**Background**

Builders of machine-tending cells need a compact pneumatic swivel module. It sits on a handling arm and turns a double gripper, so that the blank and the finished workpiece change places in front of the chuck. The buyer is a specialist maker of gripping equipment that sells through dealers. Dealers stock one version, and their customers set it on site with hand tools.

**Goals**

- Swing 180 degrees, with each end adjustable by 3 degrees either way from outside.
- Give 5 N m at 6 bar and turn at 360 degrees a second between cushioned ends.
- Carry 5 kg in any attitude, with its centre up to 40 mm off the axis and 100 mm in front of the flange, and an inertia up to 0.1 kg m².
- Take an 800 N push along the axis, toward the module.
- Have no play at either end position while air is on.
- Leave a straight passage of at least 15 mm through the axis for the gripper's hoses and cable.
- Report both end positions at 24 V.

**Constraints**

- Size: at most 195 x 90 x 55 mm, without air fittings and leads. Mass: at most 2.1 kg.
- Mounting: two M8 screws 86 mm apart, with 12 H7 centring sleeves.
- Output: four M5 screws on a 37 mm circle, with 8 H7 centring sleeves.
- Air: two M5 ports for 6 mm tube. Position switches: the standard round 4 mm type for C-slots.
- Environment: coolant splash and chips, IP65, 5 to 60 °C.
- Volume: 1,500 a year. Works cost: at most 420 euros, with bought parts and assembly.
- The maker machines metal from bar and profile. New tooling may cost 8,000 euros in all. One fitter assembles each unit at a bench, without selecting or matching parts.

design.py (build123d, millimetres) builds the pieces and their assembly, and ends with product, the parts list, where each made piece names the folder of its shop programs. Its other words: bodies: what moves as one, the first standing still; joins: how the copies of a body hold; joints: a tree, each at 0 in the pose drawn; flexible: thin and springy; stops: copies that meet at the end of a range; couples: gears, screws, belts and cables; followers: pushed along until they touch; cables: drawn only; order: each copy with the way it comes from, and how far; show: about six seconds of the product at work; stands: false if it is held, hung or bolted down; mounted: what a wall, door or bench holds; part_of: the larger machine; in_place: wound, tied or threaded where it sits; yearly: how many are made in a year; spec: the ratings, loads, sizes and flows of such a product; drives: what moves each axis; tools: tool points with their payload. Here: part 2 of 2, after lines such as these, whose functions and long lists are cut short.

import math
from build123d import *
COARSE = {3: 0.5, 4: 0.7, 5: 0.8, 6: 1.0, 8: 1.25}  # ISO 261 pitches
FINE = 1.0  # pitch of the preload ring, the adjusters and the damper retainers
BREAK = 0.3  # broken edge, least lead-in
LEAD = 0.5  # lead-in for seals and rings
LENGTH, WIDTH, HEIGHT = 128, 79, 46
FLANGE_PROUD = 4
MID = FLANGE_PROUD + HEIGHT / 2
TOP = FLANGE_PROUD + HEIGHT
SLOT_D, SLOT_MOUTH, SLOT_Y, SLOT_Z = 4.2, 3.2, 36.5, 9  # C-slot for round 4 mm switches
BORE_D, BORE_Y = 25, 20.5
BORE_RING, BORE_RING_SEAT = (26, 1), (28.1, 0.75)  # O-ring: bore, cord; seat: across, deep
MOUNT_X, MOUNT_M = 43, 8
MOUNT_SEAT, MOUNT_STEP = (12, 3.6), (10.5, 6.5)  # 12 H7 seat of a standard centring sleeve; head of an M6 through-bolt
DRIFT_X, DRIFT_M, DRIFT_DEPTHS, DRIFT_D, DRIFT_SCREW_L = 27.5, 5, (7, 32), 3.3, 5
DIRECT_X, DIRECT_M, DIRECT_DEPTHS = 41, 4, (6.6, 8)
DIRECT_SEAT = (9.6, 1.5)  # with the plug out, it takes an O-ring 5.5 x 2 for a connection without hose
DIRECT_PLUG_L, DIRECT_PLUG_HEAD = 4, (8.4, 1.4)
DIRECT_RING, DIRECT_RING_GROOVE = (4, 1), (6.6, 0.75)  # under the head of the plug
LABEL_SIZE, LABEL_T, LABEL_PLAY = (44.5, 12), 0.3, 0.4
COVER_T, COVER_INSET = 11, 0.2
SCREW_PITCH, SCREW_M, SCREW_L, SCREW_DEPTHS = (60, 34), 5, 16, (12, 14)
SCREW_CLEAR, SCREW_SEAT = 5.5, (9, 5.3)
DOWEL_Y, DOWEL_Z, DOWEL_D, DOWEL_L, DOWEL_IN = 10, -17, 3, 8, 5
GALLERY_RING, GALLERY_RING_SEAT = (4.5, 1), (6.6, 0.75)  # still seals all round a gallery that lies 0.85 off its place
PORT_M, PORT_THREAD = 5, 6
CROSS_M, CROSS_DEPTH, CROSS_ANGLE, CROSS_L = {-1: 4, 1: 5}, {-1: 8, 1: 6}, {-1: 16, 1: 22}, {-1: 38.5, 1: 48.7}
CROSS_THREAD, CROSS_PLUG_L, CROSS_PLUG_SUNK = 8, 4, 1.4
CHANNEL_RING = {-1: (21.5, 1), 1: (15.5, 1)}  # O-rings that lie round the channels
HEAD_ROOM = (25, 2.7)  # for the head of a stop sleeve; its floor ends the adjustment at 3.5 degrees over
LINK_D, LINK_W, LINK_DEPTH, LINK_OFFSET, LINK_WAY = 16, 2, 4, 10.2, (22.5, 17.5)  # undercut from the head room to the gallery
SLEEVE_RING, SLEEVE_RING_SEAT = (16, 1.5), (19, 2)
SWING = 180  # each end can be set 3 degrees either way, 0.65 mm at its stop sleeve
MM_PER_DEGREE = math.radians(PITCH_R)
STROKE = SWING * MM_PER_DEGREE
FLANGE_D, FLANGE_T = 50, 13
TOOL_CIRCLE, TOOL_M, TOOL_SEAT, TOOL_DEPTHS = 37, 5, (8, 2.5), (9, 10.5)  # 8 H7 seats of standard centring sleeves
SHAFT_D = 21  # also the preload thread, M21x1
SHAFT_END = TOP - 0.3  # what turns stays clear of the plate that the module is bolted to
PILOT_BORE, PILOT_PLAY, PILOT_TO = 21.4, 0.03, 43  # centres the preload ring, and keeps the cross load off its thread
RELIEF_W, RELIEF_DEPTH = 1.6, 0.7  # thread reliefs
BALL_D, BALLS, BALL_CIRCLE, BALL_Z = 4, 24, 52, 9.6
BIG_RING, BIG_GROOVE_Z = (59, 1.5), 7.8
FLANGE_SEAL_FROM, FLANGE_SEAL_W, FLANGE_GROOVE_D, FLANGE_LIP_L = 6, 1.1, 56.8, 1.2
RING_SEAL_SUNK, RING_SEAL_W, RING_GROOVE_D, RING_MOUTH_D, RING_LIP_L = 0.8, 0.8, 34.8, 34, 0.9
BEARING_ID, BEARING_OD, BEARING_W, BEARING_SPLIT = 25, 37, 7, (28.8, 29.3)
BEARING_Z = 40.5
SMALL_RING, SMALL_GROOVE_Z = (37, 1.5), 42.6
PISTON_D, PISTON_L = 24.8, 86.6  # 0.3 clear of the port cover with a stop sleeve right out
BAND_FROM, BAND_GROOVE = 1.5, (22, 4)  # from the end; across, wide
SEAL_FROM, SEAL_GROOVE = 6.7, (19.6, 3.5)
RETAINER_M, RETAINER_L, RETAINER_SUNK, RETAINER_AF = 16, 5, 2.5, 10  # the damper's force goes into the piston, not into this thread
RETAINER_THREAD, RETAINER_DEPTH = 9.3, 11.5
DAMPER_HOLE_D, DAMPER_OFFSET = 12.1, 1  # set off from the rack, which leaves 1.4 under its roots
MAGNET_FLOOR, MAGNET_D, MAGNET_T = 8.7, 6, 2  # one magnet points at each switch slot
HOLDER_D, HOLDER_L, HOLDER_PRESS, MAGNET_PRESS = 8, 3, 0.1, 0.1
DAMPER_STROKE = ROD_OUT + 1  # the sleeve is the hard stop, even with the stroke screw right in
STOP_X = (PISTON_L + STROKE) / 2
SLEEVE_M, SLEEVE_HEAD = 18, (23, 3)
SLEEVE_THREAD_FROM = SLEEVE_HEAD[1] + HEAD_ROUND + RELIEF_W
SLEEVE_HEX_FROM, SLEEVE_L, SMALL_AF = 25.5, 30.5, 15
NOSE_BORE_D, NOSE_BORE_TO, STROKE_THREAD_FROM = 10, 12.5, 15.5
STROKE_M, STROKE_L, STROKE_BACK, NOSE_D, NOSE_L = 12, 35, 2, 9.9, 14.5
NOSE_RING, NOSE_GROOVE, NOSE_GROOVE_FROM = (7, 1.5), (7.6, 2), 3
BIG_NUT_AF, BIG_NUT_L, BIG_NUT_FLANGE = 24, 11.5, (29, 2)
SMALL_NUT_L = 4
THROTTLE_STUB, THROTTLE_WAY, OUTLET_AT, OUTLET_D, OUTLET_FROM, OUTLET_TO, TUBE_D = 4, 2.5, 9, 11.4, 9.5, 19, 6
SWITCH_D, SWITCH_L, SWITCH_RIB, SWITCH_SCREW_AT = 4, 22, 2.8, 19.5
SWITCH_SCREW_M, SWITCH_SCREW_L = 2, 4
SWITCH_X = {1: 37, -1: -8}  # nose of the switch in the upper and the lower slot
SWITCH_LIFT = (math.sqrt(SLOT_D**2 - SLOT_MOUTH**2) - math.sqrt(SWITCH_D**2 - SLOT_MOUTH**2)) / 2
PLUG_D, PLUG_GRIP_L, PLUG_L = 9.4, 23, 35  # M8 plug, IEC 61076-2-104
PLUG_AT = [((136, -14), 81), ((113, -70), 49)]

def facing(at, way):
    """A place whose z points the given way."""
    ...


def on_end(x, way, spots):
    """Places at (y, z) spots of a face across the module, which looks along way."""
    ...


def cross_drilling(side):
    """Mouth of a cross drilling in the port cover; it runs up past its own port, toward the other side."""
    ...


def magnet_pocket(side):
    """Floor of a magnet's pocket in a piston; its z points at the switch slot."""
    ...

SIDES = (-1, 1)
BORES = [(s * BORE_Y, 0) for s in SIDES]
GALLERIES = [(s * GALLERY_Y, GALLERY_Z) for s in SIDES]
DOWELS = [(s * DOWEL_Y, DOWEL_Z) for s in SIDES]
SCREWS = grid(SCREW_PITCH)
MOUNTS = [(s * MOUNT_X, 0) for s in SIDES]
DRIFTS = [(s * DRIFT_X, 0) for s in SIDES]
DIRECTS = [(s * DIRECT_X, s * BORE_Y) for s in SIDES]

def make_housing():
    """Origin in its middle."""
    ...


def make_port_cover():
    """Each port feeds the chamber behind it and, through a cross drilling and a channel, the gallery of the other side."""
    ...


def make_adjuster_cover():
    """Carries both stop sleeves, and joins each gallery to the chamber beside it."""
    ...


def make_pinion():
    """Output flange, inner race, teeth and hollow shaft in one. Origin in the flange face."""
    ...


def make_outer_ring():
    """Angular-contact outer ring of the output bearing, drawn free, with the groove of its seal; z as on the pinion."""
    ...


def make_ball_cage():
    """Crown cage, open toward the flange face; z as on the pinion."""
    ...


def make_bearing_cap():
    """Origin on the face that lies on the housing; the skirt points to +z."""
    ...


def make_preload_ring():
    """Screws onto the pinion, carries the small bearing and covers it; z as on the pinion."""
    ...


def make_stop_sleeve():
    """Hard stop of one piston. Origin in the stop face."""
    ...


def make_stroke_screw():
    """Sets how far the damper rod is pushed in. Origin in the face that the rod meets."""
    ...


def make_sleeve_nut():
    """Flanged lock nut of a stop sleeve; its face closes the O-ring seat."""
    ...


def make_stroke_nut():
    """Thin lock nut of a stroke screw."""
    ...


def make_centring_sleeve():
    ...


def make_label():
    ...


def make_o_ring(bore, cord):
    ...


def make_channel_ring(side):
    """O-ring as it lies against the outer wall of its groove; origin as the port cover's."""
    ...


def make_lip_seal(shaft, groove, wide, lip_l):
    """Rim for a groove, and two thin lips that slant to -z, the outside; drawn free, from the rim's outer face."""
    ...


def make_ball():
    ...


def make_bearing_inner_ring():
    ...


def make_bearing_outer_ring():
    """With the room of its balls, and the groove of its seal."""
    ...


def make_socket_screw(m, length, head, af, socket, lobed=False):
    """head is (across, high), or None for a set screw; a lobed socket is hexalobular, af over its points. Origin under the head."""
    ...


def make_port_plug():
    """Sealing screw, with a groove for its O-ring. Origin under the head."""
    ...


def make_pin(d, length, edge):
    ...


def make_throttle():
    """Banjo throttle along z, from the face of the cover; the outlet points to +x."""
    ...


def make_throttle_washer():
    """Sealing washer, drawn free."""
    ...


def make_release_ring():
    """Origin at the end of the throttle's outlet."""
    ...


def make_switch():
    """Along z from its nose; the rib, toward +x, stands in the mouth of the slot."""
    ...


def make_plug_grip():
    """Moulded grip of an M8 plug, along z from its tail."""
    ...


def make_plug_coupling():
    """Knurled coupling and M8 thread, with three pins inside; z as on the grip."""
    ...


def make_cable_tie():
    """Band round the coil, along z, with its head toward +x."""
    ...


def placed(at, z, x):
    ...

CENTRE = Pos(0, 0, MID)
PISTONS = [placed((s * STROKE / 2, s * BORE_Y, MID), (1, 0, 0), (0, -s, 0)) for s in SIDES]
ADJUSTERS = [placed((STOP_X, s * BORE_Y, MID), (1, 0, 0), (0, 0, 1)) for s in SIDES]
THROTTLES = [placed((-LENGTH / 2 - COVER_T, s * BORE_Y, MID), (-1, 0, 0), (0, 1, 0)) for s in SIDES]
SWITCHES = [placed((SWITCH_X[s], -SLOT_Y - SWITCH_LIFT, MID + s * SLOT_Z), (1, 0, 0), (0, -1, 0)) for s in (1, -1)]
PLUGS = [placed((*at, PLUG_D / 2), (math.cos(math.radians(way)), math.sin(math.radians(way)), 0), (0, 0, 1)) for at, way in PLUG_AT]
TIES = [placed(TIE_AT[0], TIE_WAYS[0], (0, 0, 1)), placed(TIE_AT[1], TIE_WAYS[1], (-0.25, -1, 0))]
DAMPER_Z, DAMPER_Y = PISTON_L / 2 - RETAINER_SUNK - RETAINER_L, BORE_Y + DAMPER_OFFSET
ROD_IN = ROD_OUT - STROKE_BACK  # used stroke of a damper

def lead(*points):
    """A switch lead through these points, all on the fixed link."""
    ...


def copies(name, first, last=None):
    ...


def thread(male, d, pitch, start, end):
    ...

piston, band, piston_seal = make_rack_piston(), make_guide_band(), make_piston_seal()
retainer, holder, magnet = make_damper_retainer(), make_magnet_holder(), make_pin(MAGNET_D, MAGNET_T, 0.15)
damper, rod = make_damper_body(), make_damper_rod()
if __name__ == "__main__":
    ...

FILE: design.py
    sleeve, stroke_screw, sleeve_nut, stroke_nut = make_stop_sleeve(), make_stroke_screw(), make_sleeve_nut(), make_stroke_nut()
    ball, dowel, centring_sleeve = make_ball(), make_pin(DOWEL_D, DOWEL_L, BREAK), make_centring_sleeve()
    cover_screw = make_socket_screw(SCREW_M, SCREW_L, (8.5, 5), 4, 2.75)
    drift_screw = make_socket_screw(DRIFT_M, DRIFT_SCREW_L, None, 2.5, 1.95)
    near_plug, far_plug = make_socket_screw(CROSS_M[-1], CROSS_PLUG_L, None, 2.4, 1.6, True), make_socket_screw(CROSS_M[1], CROSS_PLUG_L, None, 2.8, 2, True)
    port_plug = make_port_plug()
    switch_screw = make_socket_screw(SWITCH_SCREW_M, SWITCH_SCREW_L, None, 0.9, 1)
    bore_ring, gallery_ring, port_ring = make_o_ring(*BORE_RING), make_o_ring(*GALLERY_RING), make_o_ring(*DIRECT_RING)
    sleeve_ring, nose_ring = make_o_ring(*SLEEVE_RING), make_o_ring(*NOSE_RING)
    throttle, washer, release = make_throttle(), make_throttle_washer(), make_release_ring()
    switch, grip, coupling, tie = make_switch(), make_plug_grip(), make_plug_coupling(), make_cable_tie()

    end, outer = LENGTH / 2, LENGTH / 2 + COVER_T
    band_z = PISTON_L / 2 - BAND_FROM - BAND_GROOVE[1] / 2
    seal_z = PISTON_L / 2 - SEAL_FROM - SEAL_GROOVE[1] / 2
    assembly = Compound(children=[
        CENTRE * make_housing(),  # Housing-1
        Pos(-end, 0, MID) * make_port_cover(),  # Port cover-1
        Pos(end, 0, MID) * make_adjuster_cover(),  # Adjuster cover-1
        *[CENTRE * at * cover_screw for s in SIDES for at in on_end(s * (outer - SCREW_SEAT[1]), s, SCREWS)],  # Cover screw
        *[CENTRE * at * dowel for s in SIDES for at in on_end(s * (end - DOWEL_IN), s, DOWELS)],  # Dowel
        *[CENTRE * at * bore_ring for s in SIDES for at in on_end(s * (end - BORE_RING_SEAT[1] / 2), s, BORES)],  # Bore O-ring
        *[CENTRE * at * gallery_ring for at in on_end(end + GALLERY_RING_SEAT[1] / 2, 1, GALLERIES)],  # Gallery O-ring
        Pos(-end, 0, MID) * make_channel_ring(-1),  # Long channel O-ring-1
        Pos(-end, 0, MID) * make_channel_ring(1),  # Short channel O-ring-1
        Pos(-end, 0, MID) * cross_drilling(-1) * Pos(0, 0, -CROSS_PLUG_SUNK) * near_plug,  # Gallery plug-1
        Pos(-end, 0, MID) * cross_drilling(1) * Pos(0, 0, -CROSS_PLUG_SUNK) * far_plug,  # Large gallery plug-1
        *[Pos(x, y, TOP - BREAK) * drift_screw for x, y in DRIFTS],  # Drift hole screw
        *[Pos(x, y, TOP - DIRECT_SEAT[1]) * port_plug for x, y in DIRECTS],  # Port plug
        *[Pos(x, y, TOP - DIRECT_SEAT[1] + DIRECT_RING_GROOVE[1] / 2) * port_ring for x, y in DIRECTS],  # Port O-ring
        *[Pos(x, y, TOP - MOUNT_SEAT[1]) * centring_sleeve for x, y in MOUNTS],  # Centring sleeve
        placed((0, LABEL_T - WIDTH / 2, MID), (0, -1, 0), (1, 0, 0)) * make_label(),  # Label-1
        Pos(0, 0, 0) * make_pinion(),  # Pinion-1
        Pos(0, 0, 0) * make_outer_ring(),  # Outer ring-1
        *[at * Pos(0, 0, BALL_Z) * ball for at in PolarLocations(BALL_CIRCLE / 2, BALLS)],  # Ball
        Pos(0, 0, 0) * make_ball_cage(),  # Ball cage-1
        Pos(0, 0, FLANGE_SEAL_FROM) * make_lip_seal(FLANGE_D, FLANGE_GROOVE_D, FLANGE_SEAL_W, FLANGE_LIP_L),  # Flange seal-1
        Pos(0, 0, FLANGE_PROUD) * make_bearing_cap(),  # Bearing cap-1
        Pos(0, 0, BIG_GROOVE_Z) * make_o_ring(*BIG_RING),  # Large seat O-ring-1
        Pos(0, 0, SMALL_GROOVE_Z) * make_o_ring(*SMALL_RING),  # Small seat O-ring-1
        Pos(0, 0, BEARING_Z) * make_bearing_outer_ring(),  # Bearing outer ring-1
        Pos(0, 0, BEARING_Z) * make_bearing_inner_ring(),  # Bearing inner ring-1
        Pos(0, 0, BEARING_Z + BEARING_W - RING_SEAL_SUNK) * Rot(180, 0, 0) * make_lip_seal(BEARING_SPLIT[0], RING_GROOVE_D, RING_SEAL_W, RING_LIP_L),  # Ring seal-1
        Pos(0, 0, 0) * make_preload_ring(),  # Preload ring-1
        *[at * piston for at in PISTONS],  # Rack piston
        *[at * Pos(0, 0, s * band_z) * Rot(0, 0, 90) * band for at in PISTONS for s in SIDES],  # Guide band
        *[at * Pos(0, 0, s * seal_z) * piston_seal for at in PISTONS for s in SIDES],  # Piston seal
        *[at * magnet_pocket(s) * holder for at in PISTONS for s in SIDES],  # Magnet holder
        *[at * magnet_pocket(s) * Pos(0, 0, HOLDER_L - MAGNET_T) * magnet for at in PISTONS for s in SIDES],  # Magnet
        *[at * Pos(-DAMPER_OFFSET, 0, DAMPER_Z) * damper for at in PISTONS],  # Damper
        *[at * Pos(-DAMPER_OFFSET, 0, DAMPER_Z - pushed) * rod for at, pushed in zip(PISTONS, (0, ROD_IN))],  # Damper rod
        *[at * Pos(0, 0, DAMPER_Z) * retainer for at in PISTONS],  # Damper retainer
        *[at * sleeve for at in ADJUSTERS],  # Stop sleeve
        *[at * Pos(0, 0, outer - STOP_X - SLEEVE_RING_SEAT[1] / 2) * sleeve_ring for at in ADJUSTERS],  # Sleeve O-ring
        *[at * Pos(0, 0, outer - STOP_X) * Rot(0, 0, 30) * sleeve_nut for at in ADJUSTERS],  # Sleeve nut
        *[at * Pos(0, 0, STROKE_BACK) * stroke_screw for at in ADJUSTERS],  # Stroke screw
        *[at * Pos(0, 0, STROKE_BACK + NOSE_GROOVE_FROM + NOSE_GROOVE[1] / 2) * nose_ring for at in ADJUSTERS],  # Stroke screw O-ring
        *[at * Pos(0, 0, SLEEVE_L) * Rot(0, 0, 30) * stroke_nut for at in ADJUSTERS],  # Stroke nut
        *[at * throttle for at in THROTTLES],  # Throttle
        *[at * washer for at in THROTTLES],  # Throttle washer
        *[at * facing((OUTLET_TO, 0, OUTLET_AT), (1, 0, 0)) * release for at in THROTTLES],  # Release ring
        *[at * switch for at in SWITCHES],  # Magnetic switch
        *[at * facing((SWITCH_SCREW_L - SLOT_D / 2 - SWITCH_LIFT + 0.1, 0, SWITCH_SCREW_AT), (1, 0, 0)) * switch_screw for at in SWITCHES],  # Switch screw
        *[at * grip for at in PLUGS],  # Plug grip
        *[at * coupling for at in PLUGS],  # Plug coupling
        *[at * tie for at in TIES],  # Cable tie
    ])

THROTTLE = "one-way flow control valve, banjo, M5 to 6 mm push-in, exhaust, 10 bar"
# Over the 10 mm that it is set to, a damper can take 15.4 J, at 217 bar on its plunger. It gets 11.9 J: 5.9 from the two pistons,
# up to 4 from the load's speed and 2 from its weight. The air in the chamber pushes the rod in with 5 N, against a spring of 15.
DAMPER = "hydraulic shock absorber 12 x 60, plunger 9.5, stroke 13, 20 J, for pressure chambers to 10 bar, return spring 15 N, made to drawing"
BEARING = "deep-groove ball bearing 61805, 25 x 37 x 7, greased, with one double-lip FKM seal"
SWITCH = "magnetic switch for 4 mm C-slot, 24 V DC, PNP, 50 mA"
PLUG = "moulded M8 plug, 3 pins, 24 V 3 A"
FKM = {"material": "rubber FKM", "finish": "black rubber"}


def o_ring(size):
    return {"bought": f"ORING {size[0]}x{size[1]}", **FKM}


def channel_ring(size, grams):
    return {"bought": f"O-ring {size[0]} x {size[1]}, FKM, laid round a channel", "grams": grams, **FKM}


def gallery_plug(m, grams):
    return {"bought": f"sealing screw plug M{m} x {CROSS_PLUG_L}, hexalobular socket, coated with thread sealant", "material": "steel", "finish": "blackened steel",
            "grams": grams, "threads": [thread(True, m, COARSE[m], 0, -CROSS_PLUG_L)]}


def piston_body(k):
    pairs = [copy for name in ("Guide band", "Piston seal", "Magnet holder", "Magnet") for copy in copies(name, 2 * k - 1, 2 * k)]
    return [f"{name}-{k}" for name in ("Rack piston", "Damper", "Damper retainer")] + pairs


def put(names, way, travel):
    return {"put": [names] if isinstance(names, str) else names, "from": list(way), "travel": travel}


UP, DOWN, LEFT, RIGHT = (0, 0, 1), (0, 0, -1), (-1, 0, 0), (1, 0, 0)


def piston_steps(k):
    return [{"group": f"piston {k}", "steps": [
        {"put": [f"Rack piston-{k}"]},
        put(f"Piston seal-{2 * k - 1}", LEFT, 15), put(f"Piston seal-{2 * k}", RIGHT, 15),
        put(f"Guide band-{2 * k - 1}", LEFT, 10), put(f"Guide band-{2 * k}", RIGHT, 10),
        *[put(f"{name}-{n}", (PISTONS[k - 1] * magnet_pocket(s)).z_axis.direction, 10)
          for n, s in zip((2 * k - 1, 2 * k), SIDES) for name in ("Magnet holder", "Magnet")],
        put([f"Damper-{k}", f"Damper rod-{k}"], RIGHT, 75), put(f"Damper retainer-{k}", RIGHT, 25)]},
        put(f"@piston {k}", RIGHT, 135)]


def adjuster_steps(k):
    return [put(f"Stop sleeve-{k}", LEFT, 35), put(f"Sleeve O-ring-{k}", RIGHT, 25), put(f"Sleeve nut-{k}", RIGHT, 25),
            {"group": f"stroke screw {k}", "steps": [{"put": [f"Stroke screw-{k}"]}, put(f"Stroke screw O-ring-{k}", LEFT, 8)]},
            put(f"@stroke screw {k}", RIGHT, 35), put(f"Stroke nut-{k}", RIGHT, 12)]


product = {
    "name": "Pneumatic swivel module, size 25",
    "yearly": 1500,
    "pieces": {
        "Housing": {"folder": "housing", "material": "aluminium 6063-T6", "finish": "#927e6a anodised aluminium"},
        "Port cover": {"folder": "port_cover", "material": "aluminium 6061-T6", "finish": "#26272a anodised aluminium"},
        "Adjuster cover": {"folder": "adjuster_cover", "material": "aluminium 6061-T6", "finish": "#26272a anodised aluminium",
                           "threads": [{"male": False, "d": SLEEVE_M, "pitch": FINE, "from": [HEAD_ROOM[1], y, z], "to": [COVER_T - SLEEVE_RING_SEAT[1], y, z]} for y, z in BORES]},
        "Pinion": {"folder": "pinion", "material": "case-hardening steel 16MnCr5", "finish": "steel", "inside": "blackened steel",  # blackened, then flange and race ground bright
                   "threads": [thread(True, SHAFT_D, FINE, PILOT_TO + RELIEF_W, SHAFT_END)]},
        "Outer ring": {"folder": "outer_ring", "material": "bearing steel 100Cr6", "finish": "steel"},
        "Ball cage": {"folder": "ball_cage", "material": "PA6", "finish": "black plastic"},
        "Bearing cap": {"folder": "bearing_cap", "material": "acetal (POM)", "finish": "black plastic"},
        "Preload ring": {"folder": "preload_ring", "material": "stainless steel 303", "finish": "stainless steel",
                         "threads": [thread(False, SHAFT_D, FINE, PILOT_TO + LEAD, SHAFT_END)]},
        "Rack piston": {"folder": "rack_piston", "material": "alloy steel 42CrMo4", "finish": "steel",
                        "threads": [thread(False, RETAINER_M, FINE, PISTON_L / 2, PISTON_L / 2 - RETAINER_THREAD)]},
        "Guide band": {"folder": "guide_band", "material": "acetal (POM)", "finish": "white plastic", "flexible": True},
        "Magnet holder": {"folder": "magnet_holder", "material": "acetal (POM)", "finish": "white plastic"},
        "Damper retainer": {"folder": "damper_retainer", "material": "free-cutting steel 11SMnPb30", "finish": "blackened steel",
                            "threads": [thread(True, RETAINER_M, FINE, 0, RETAINER_L)]},
        "Stop sleeve": {"folder": "stop_sleeve", "material": "alloy steel 42CrMo4", "finish": "blackened steel",
                        "threads": [thread(True, SLEEVE_M, FINE, SLEEVE_THREAD_FROM, SLEEVE_HEX_FROM), thread(False, STROKE_M, FINE, STROKE_THREAD_FROM, SLEEVE_L)]},
        "Stroke screw": {"folder": "stroke_screw", "material": "alloy steel 42CrMo4", "finish": "blackened steel",
                         "threads": [thread(True, STROKE_M, FINE, NOSE_L, STROKE_L)]},
        "Sleeve nut": {"folder": "sleeve_nut", "material": "free-cutting steel 11SMnPb30", "finish": "blackened steel",
                       "threads": [thread(False, SLEEVE_M, FINE, 0, BIG_NUT_L)]},
        "Stroke nut": {"folder": "stroke_nut", "material": "free-cutting steel 11SMnPb30", "finish": "blackened steel",
                       "threads": [thread(False, STROKE_M, FINE, 0, SMALL_NUT_L)]},
        "Centring sleeve": {"folder": "centring_sleeve", "material": "stainless steel 303", "finish": "stainless steel"},
        "Label": {"folder": "label", "material": "PET", "finish": "#27499a plastic"},
        "Cover screw": {"bought": f"ISO4762 M{SCREW_M}x{SCREW_L}", "finish": "stainless steel"},
        "Dowel": {"bought": f"ISO2338 {DOWEL_D}x{DOWEL_L}"},
        "Gallery plug": gallery_plug(CROSS_M[-1], 0.3), "Large gallery plug": gallery_plug(CROSS_M[1], 0.5),
        "Drift hole screw": {"bought": f"ISO4026 M{DRIFT_M}x{DRIFT_SCREW_L}", "finish": "stainless steel"},
        "Port plug": {"bought": "flat-head sealing screw M4 x 4 with O-ring groove, hexagon socket", "material": "stainless steel 304", "finish": "chrome", "grams": 1,
                      "threads": [thread(True, DIRECT_M, COARSE[DIRECT_M], 0, -DIRECT_PLUG_L)]},
        "Bore O-ring": o_ring(BORE_RING), "Gallery O-ring": o_ring(GALLERY_RING), "Port O-ring": o_ring(DIRECT_RING),
        "Long channel O-ring": channel_ring(CHANNEL_RING[-1], 0.1), "Short channel O-ring": channel_ring(CHANNEL_RING[1], 0.08),
        "Large seat O-ring": o_ring(BIG_RING), "Small seat O-ring": o_ring(SMALL_RING),
        "Sleeve O-ring": o_ring(SLEEVE_RING), "Stroke screw O-ring": o_ring(NOSE_RING),
        "Piston seal": {"bought": "pneumatic piston seal 25 x 19.6 x 2.8, FKM, moulded to drawing", "material": "rubber FKM", "finish": "dark green rubber", "grams": 1},
        "Flange seal": {"bought": "double-lip bearing seal 50 x 56.8 x 1.1, FKM on a steel core, moulded to drawing", "grams": 1.3, **FKM},
        "Ball": {"bought": f"BALL {BALL_D}"},
        "Bearing outer ring": {"bought": BEARING, "material": "bearing steel 100Cr6", "finish": "steel", "grams": 13},
        "Bearing inner ring": {"bought": BEARING, "material": "bearing steel 100Cr6", "finish": "steel", "grams": 8.5},
        "Ring seal": {"bought": BEARING, "grams": 0.5, **FKM},
        "Magnet": {"bought": f"MAGNET {MAGNET_D}x{MAGNET_T}"},
        "Damper": {"bought": DAMPER, "material": "steel", "finish": "blackened steel", "grams": 40},
        "Damper rod": {"bought": DAMPER, "material": "steel", "finish": "chrome", "grams": 3.3},
        "Throttle": {"bought": THROTTLE, "material": "brass", "finish": "nickel", "grams": 13, "threads": [thread(True, PORT_M, COARSE[PORT_M], 0, -THROTTLE_STUB)]},
        "Throttle washer": {"bought": THROTTLE, "material": "rubber NBR", "finish": "black rubber", "grams": 0.1},
        "Release ring": {"bought": THROTTLE, "material": "acetal (POM)", "finish": "#1672d0 plastic", "grams": 0.4},
        "Magnetic switch": {"bought": SWITCH, "material": "PA6", "finish": "black plastic", "grams": 3,
                            "threads": [{"male": False, "d": SWITCH_SCREW_M, "pitch": 0.4, "from": [s * SWITCH_D / 2, 0, SWITCH_SCREW_AT], "to": [0, 0, SWITCH_SCREW_AT]} for s in SIDES]},
        "Switch screw": {"bought": f"ISO4026 M{SWITCH_SCREW_M}x{SWITCH_SCREW_L}", "finish": "stainless steel"},
        "Plug grip": {"bought": PLUG, "material": "PA6", "finish": "black plastic", "grams": 2},
        "Plug coupling": {"bought": PLUG, "material": "brass", "finish": "nickel", "grams": 4},
        "Cable tie": {"bought": "cable tie 3.6 wide", "material": "PA6", "finish": "black plastic", "grams": 0.3},
    },
    "bodies": {
        "frame": ["Housing-1"],
        "output": ["Pinion-1", "Preload ring-1", "Bearing inner ring-1"],
        "cage": ["Ball cage-1", *copies("Ball", 1, BALLS)],
        "near piston": piston_body(1),
        "far piston": piston_body(2),
        "near rod": ["Damper rod-1"],
        "far rod": ["Damper rod-2"],
    },
    "joins": [
        ["Outer ring-1", "Housing-1", "press"], ["Bearing cap-1", "Housing-1", "snap"],
        # The 61805 is tight on the preload ring only. Its outer ring slides into an H7 seat, where the preload and an O-ring hold it.
        ["Bearing inner ring-1", "Preload ring-1", "press"], ["Flange seal-1", "Outer ring-1", "snap"],
        # Retaining compound fills the preload ring's pilot and thread: 650 mm2 hold 40 N m, against 0.05 N m of drag.
        ["Preload ring-1", "Pinion-1", "glue"],
        # Not glue but thread sealant, which a key undoes; cover screws and retainers get medium threadlocker
        ["Gallery plug-1", "Port cover-1", "glue"], ["Large gallery plug-1", "Port cover-1", "glue"],
        *[[screw, "Housing-1", "glue"] for screw in copies("Drift hole screw", 1, 2)],
        *[[ring, "Housing-1", "rests"] for ring in copies("Centring sleeve", 1, 2)], ["Label-1", "Housing-1", "glue"],
        *[[dowel, "Housing-1", "press"] for dowel in copies("Dowel", 1, 4)],
        *[[f"Magnet holder-{n}", f"Rack piston-{(n + 1) // 2}", "press"] for n in (1, 2, 3, 4)],
        *[[f"Magnet-{n}", f"Magnet holder-{n}", "press"] for n in (1, 2, 3, 4)],
    ],
    "joints": [
        {"name": "swivel", "type": "hinge", "on": "frame", "moves": "output", "at": [0, 0, MID], "axis": UP, "range": [0, SWING]},
        {"name": "cage", "type": "hinge", "on": "frame", "moves": "cage", "at": [0, 0, BALL_Z], "axis": UP},
        {"name": "near piston", "type": "slide", "on": "frame", "moves": "near piston", "at": [0, -BORE_Y, MID], "axis": RIGHT, "range": [0, STROKE]},
        {"name": "far piston", "type": "slide", "on": "frame", "moves": "far piston", "at": [0, BORE_Y, MID], "axis": RIGHT, "range": [-STROKE, 0]},
        {"name": "near damper", "type": "slide", "on": "near piston", "moves": "near rod", "at": [DAMPER_Z - STROKE / 2, -DAMPER_Y, MID], "axis": RIGHT, "range": [-DAMPER_STROKE, 0]},
        {"name": "far damper", "type": "slide", "on": "far piston", "moves": "far rod", "at": [DAMPER_Z + STROKE / 2, DAMPER_Y, MID], "axis": RIGHT, "range": [ROD_IN - DAMPER_STROKE, ROD_IN]},
    ],
    "couples": [
        {"follows": "near piston", "drive": "swivel", "ratio": MM_PER_DEGREE, "between": ["Rack piston-1", "Pinion-1"]},
        {"follows": "far piston", "drive": "swivel", "ratio": -MM_PER_DEGREE, "between": ["Rack piston-2", "Pinion-1"]},
    ],
    "followers": [
        {"joint": "near damper", "between": ["Damper rod-1", "Stroke screw-1"], "toward": 1},
        {"joint": "far damper", "between": ["Damper rod-2", "Stroke screw-2"], "toward": 1},
    ],
    "stops": [
        {"joint": "swivel", "at": 0, "between": ["Rack piston-2", "Stop sleeve-2"]},
        {"joint": "swivel", "at": SWING, "between": ["Rack piston-1", "Stop sleeve-1"]},
    ],
    # Bores, piston seals, lips and teeth are greased with food-grade (NSF H1) grease, the output bearing with bearing grease.
    # Each piston gives 294 N at 6 bar, 200 N after seal and tooth friction. Both push on the pinion's 12.5 mm pitch radius:
    # 5 N m at the flange, and 180 degrees in half a second.
    "drives": [{"joint": joint, "by": ["Housing-1", piston], "rated": 200, "peak": 290, "speed": 80, "brake": False}
               for joint, piston in (("near piston", "Rack piston-1"), ("far piston", "Rack piston-2"))],
    "tools": [{"on": "Pinion-1", "at": [0, 0, 0], "payload_kg": 5}],
    # Air, 6 bar, from the machine's 5/2 valve; its stop circuit vents the supply ahead of that valve, and a soft-start valve fills it again:
    #   port A (near throttle) feeds the near bore's port end and the far bore's adjuster end; port B the other two.
    # 24 V DC, 50 mA each, from the machine's input card, by a three-wire lead (+24 V, 0 V, PNP signal) and an M8 plug:
    #   the upper switch reports 180 degrees, the lower one 0 degrees.
    "cables": [
        lead((SWITCH_X[1] + SWITCH_L, -SLOT_Y, MID + SLOT_Z), (66, -SLOT_Y, MID + SLOT_Z), (76, -38, 35), (96, -35, 28), (115, -28, 19.5), (123.5, -30, 18),
             (127, -37, 15.5), (124, -47, 11), (113.5, -51.5, 6), (104.5, -45.5, 8.5), (104.5, -37, 14.5), (112.5, -31, 18.5), (121.5, -31.5, 17.5),
             (125.5, -37.5, 12.5), (120.5, -42.5, 7), (107, -43.5, 5), (100, -37.5, 8.5), (104, -30.5, 13.5), (114.5, -29, 14.5), (124, -29.5, 13.5),
             (132, -26, 8), (131, -17.5, 2.5), (121.5, -14, 2), (111, -19.5, 5), (111, -28.5, 11), (121.5, -32, 14.5),
             (131, -30.5, 10.5), (135.5, -22, 6), (*PLUG_AT[0][0], PLUG_D / 2)),
        lead((SWITCH_X[-1] + SWITCH_L, -SLOT_Y, MID - SLOT_Z), (26, -SLOT_Y, MID - SLOT_Z), (36, -37.5, MID - SLOT_Z), (43, -40.5, 17.5), (53, -45, 14),
             (62, -53, 11), (73.5, -57.5, 7.5), (84, -60.5, 4.5), (91, -63, 9), (91, -64, 18.5), (83, -60.5, 25.5), (73, -58.5, 21.5), (72, -59, 10.5), (80, -62, 5),
             (88, -63.5, 8.5), (89.5, -62.5, 17.5), (82, -59.5, 23), (73.5, -59, 19), (72.5, -61.5, 10.5), (80.5, -64, 5.5),
             (91, -65, 8), (98.5, -58.5, 9), (97.5, -49.5, 5.5), (89, -47.5, 2), (82.5, -54.5, 1.5), (84, -62.5, 3.5),
             (92.5, -69, 7), (103.5, -73.5, 7), (*PLUG_AT[1][0], PLUG_D / 2)),
    ],
    "order": [
        {"put": ["Housing-1"]},
        put("Large seat O-ring-1", DOWN, 10), put("Small seat O-ring-1", UP, 12),
        put(copies("Drift hole screw", 1, 2), UP, 10), put(copies("Port O-ring", 1, 2), UP, 6), put(copies("Port plug", 1, 2), UP, 10),
        put(copies("Dowel", 1, 2), LEFT, 10), put(copies("Dowel", 3, 4), RIGHT, 10),
        *piston_steps(1), *piston_steps(2),  # each to a gauged depth, so that the pinion meshes with its holes square at the end position
        # The housing lies flange side up, and the cage is carried open side up, a greased ball in each pocket.
        put("Outer ring-1", DOWN, 12),
        {"group": "ball set", "steps": [{"put": ["Ball cage-1"]}, put(copies("Ball", 1, BALLS), DOWN, 6)]},
        put("@ball set", DOWN, 12), put("Pinion-1", DOWN, 50), put("Flange seal-1", DOWN, 10), put("Bearing cap-1", DOWN, 10),
        # A plate on the flange holds the pinion in while the housing is turned over and the preload ring is tightened.
        {"group": "preload", "steps": [{"put": ["Preload ring-1"]}, put(["Bearing outer ring-1", "Bearing inner ring-1", "Ring seal-1"], DOWN, 12)]},
        put("@preload", UP, 15),
        put(copies("Bore O-ring", 1, 2), LEFT, 8), put(copies("Bore O-ring", 3, 4), RIGHT, 15),
        {"group": "port cover", "steps": [
            {"put": ["Port cover-1"]}, *[put(plug, cross_drilling(s).z_axis.direction, 8) for plug, s in zip(("Gallery plug-1", "Large gallery plug-1"), SIDES)],
            put(["Long channel O-ring-1", "Short channel O-ring-1"], RIGHT, 5)]},
        put("@port cover", LEFT, 15), put(copies("Cover screw", 1, 4), LEFT, 25),
        {"group": "adjuster cover", "steps": [{"put": ["Adjuster cover-1"]}, *adjuster_steps(1), *adjuster_steps(2), put(copies("Gallery O-ring", 1, 2), LEFT, 5)]},
        put("@adjuster cover", RIGHT, 20), put(copies("Cover screw", 5, 8), RIGHT, 45),
        *[put([f"Throttle-{k}", f"Throttle washer-{k}", f"Release ring-{k}"], LEFT, 25) for k in (1, 2)],
        put(copies("Magnetic switch", 1, 2), RIGHT, 100), put(copies("Switch screw", 1, 2), (0, -1, 0), 8),
        *[put([f"Plug grip-{k}", f"Plug coupling-{k}"], UP, 20) for k in (1, 2)],
        {"put": copies("Cable tie", 1, 2), "in_place": "tied"},
        put("Label-1", (0, -1, 0), 5), put(copies("Centring sleeve", 1, 2), UP, 8),
    ],
    "show": [
        {"move": {"swivel": SWING - 40}, "seconds": 0.7}, {"move": {"swivel": SWING}, "seconds": 0.7},
        {"move": {"swivel": SWING}, "seconds": 0.8},
        {"move": {"swivel": 40}, "seconds": 0.7}, {"move": {"swivel": 0}, "seconds": 0.7},
        {"move": {"swivel": SWING}, "seconds": 1.2}, {"move": {"swivel": 0}, "seconds": 1.2},
    ],
    "stands": False,
    "mounted": ["Housing-1"],
    "part_of": "handling robot",
    "spec": {
        "grams": 1800,
        "volts": 24, "ip": 65,
        "mates": [["Housing-1", f"M{MOUNT_M}"], ["Pinion-1", f"PCD {TOOL_CIRCLE}"], ["Port cover-1", f"M{PORT_M}"]],
        "work": [{"drive": "near piston", "by": "fluid", "out": "swivel", "travel": SWING, "newtons": 5000, "rated": 589}],
        "loads": [{"joint": "swivel", "newton_metres": 5}, {"in": "Housing-1", "bar": 6}, {"on": "Pinion-1", "newtons": 800, "way": UP}],
        "flows": [{"of": "air", "bar": 6, "bore": 2, "in": [-LENGTH / 2 - COVER_T - OUTLET_AT, s * BORE_Y + OUTLET_TO - 5, MID],
                   "out": [LENGTH / 2 + LINK_DEPTH - LINK_W / 2, -s * BORE_Y, MID + LINK_OFFSET + LINK_D / 3]} for s in SIDES],
    },
}
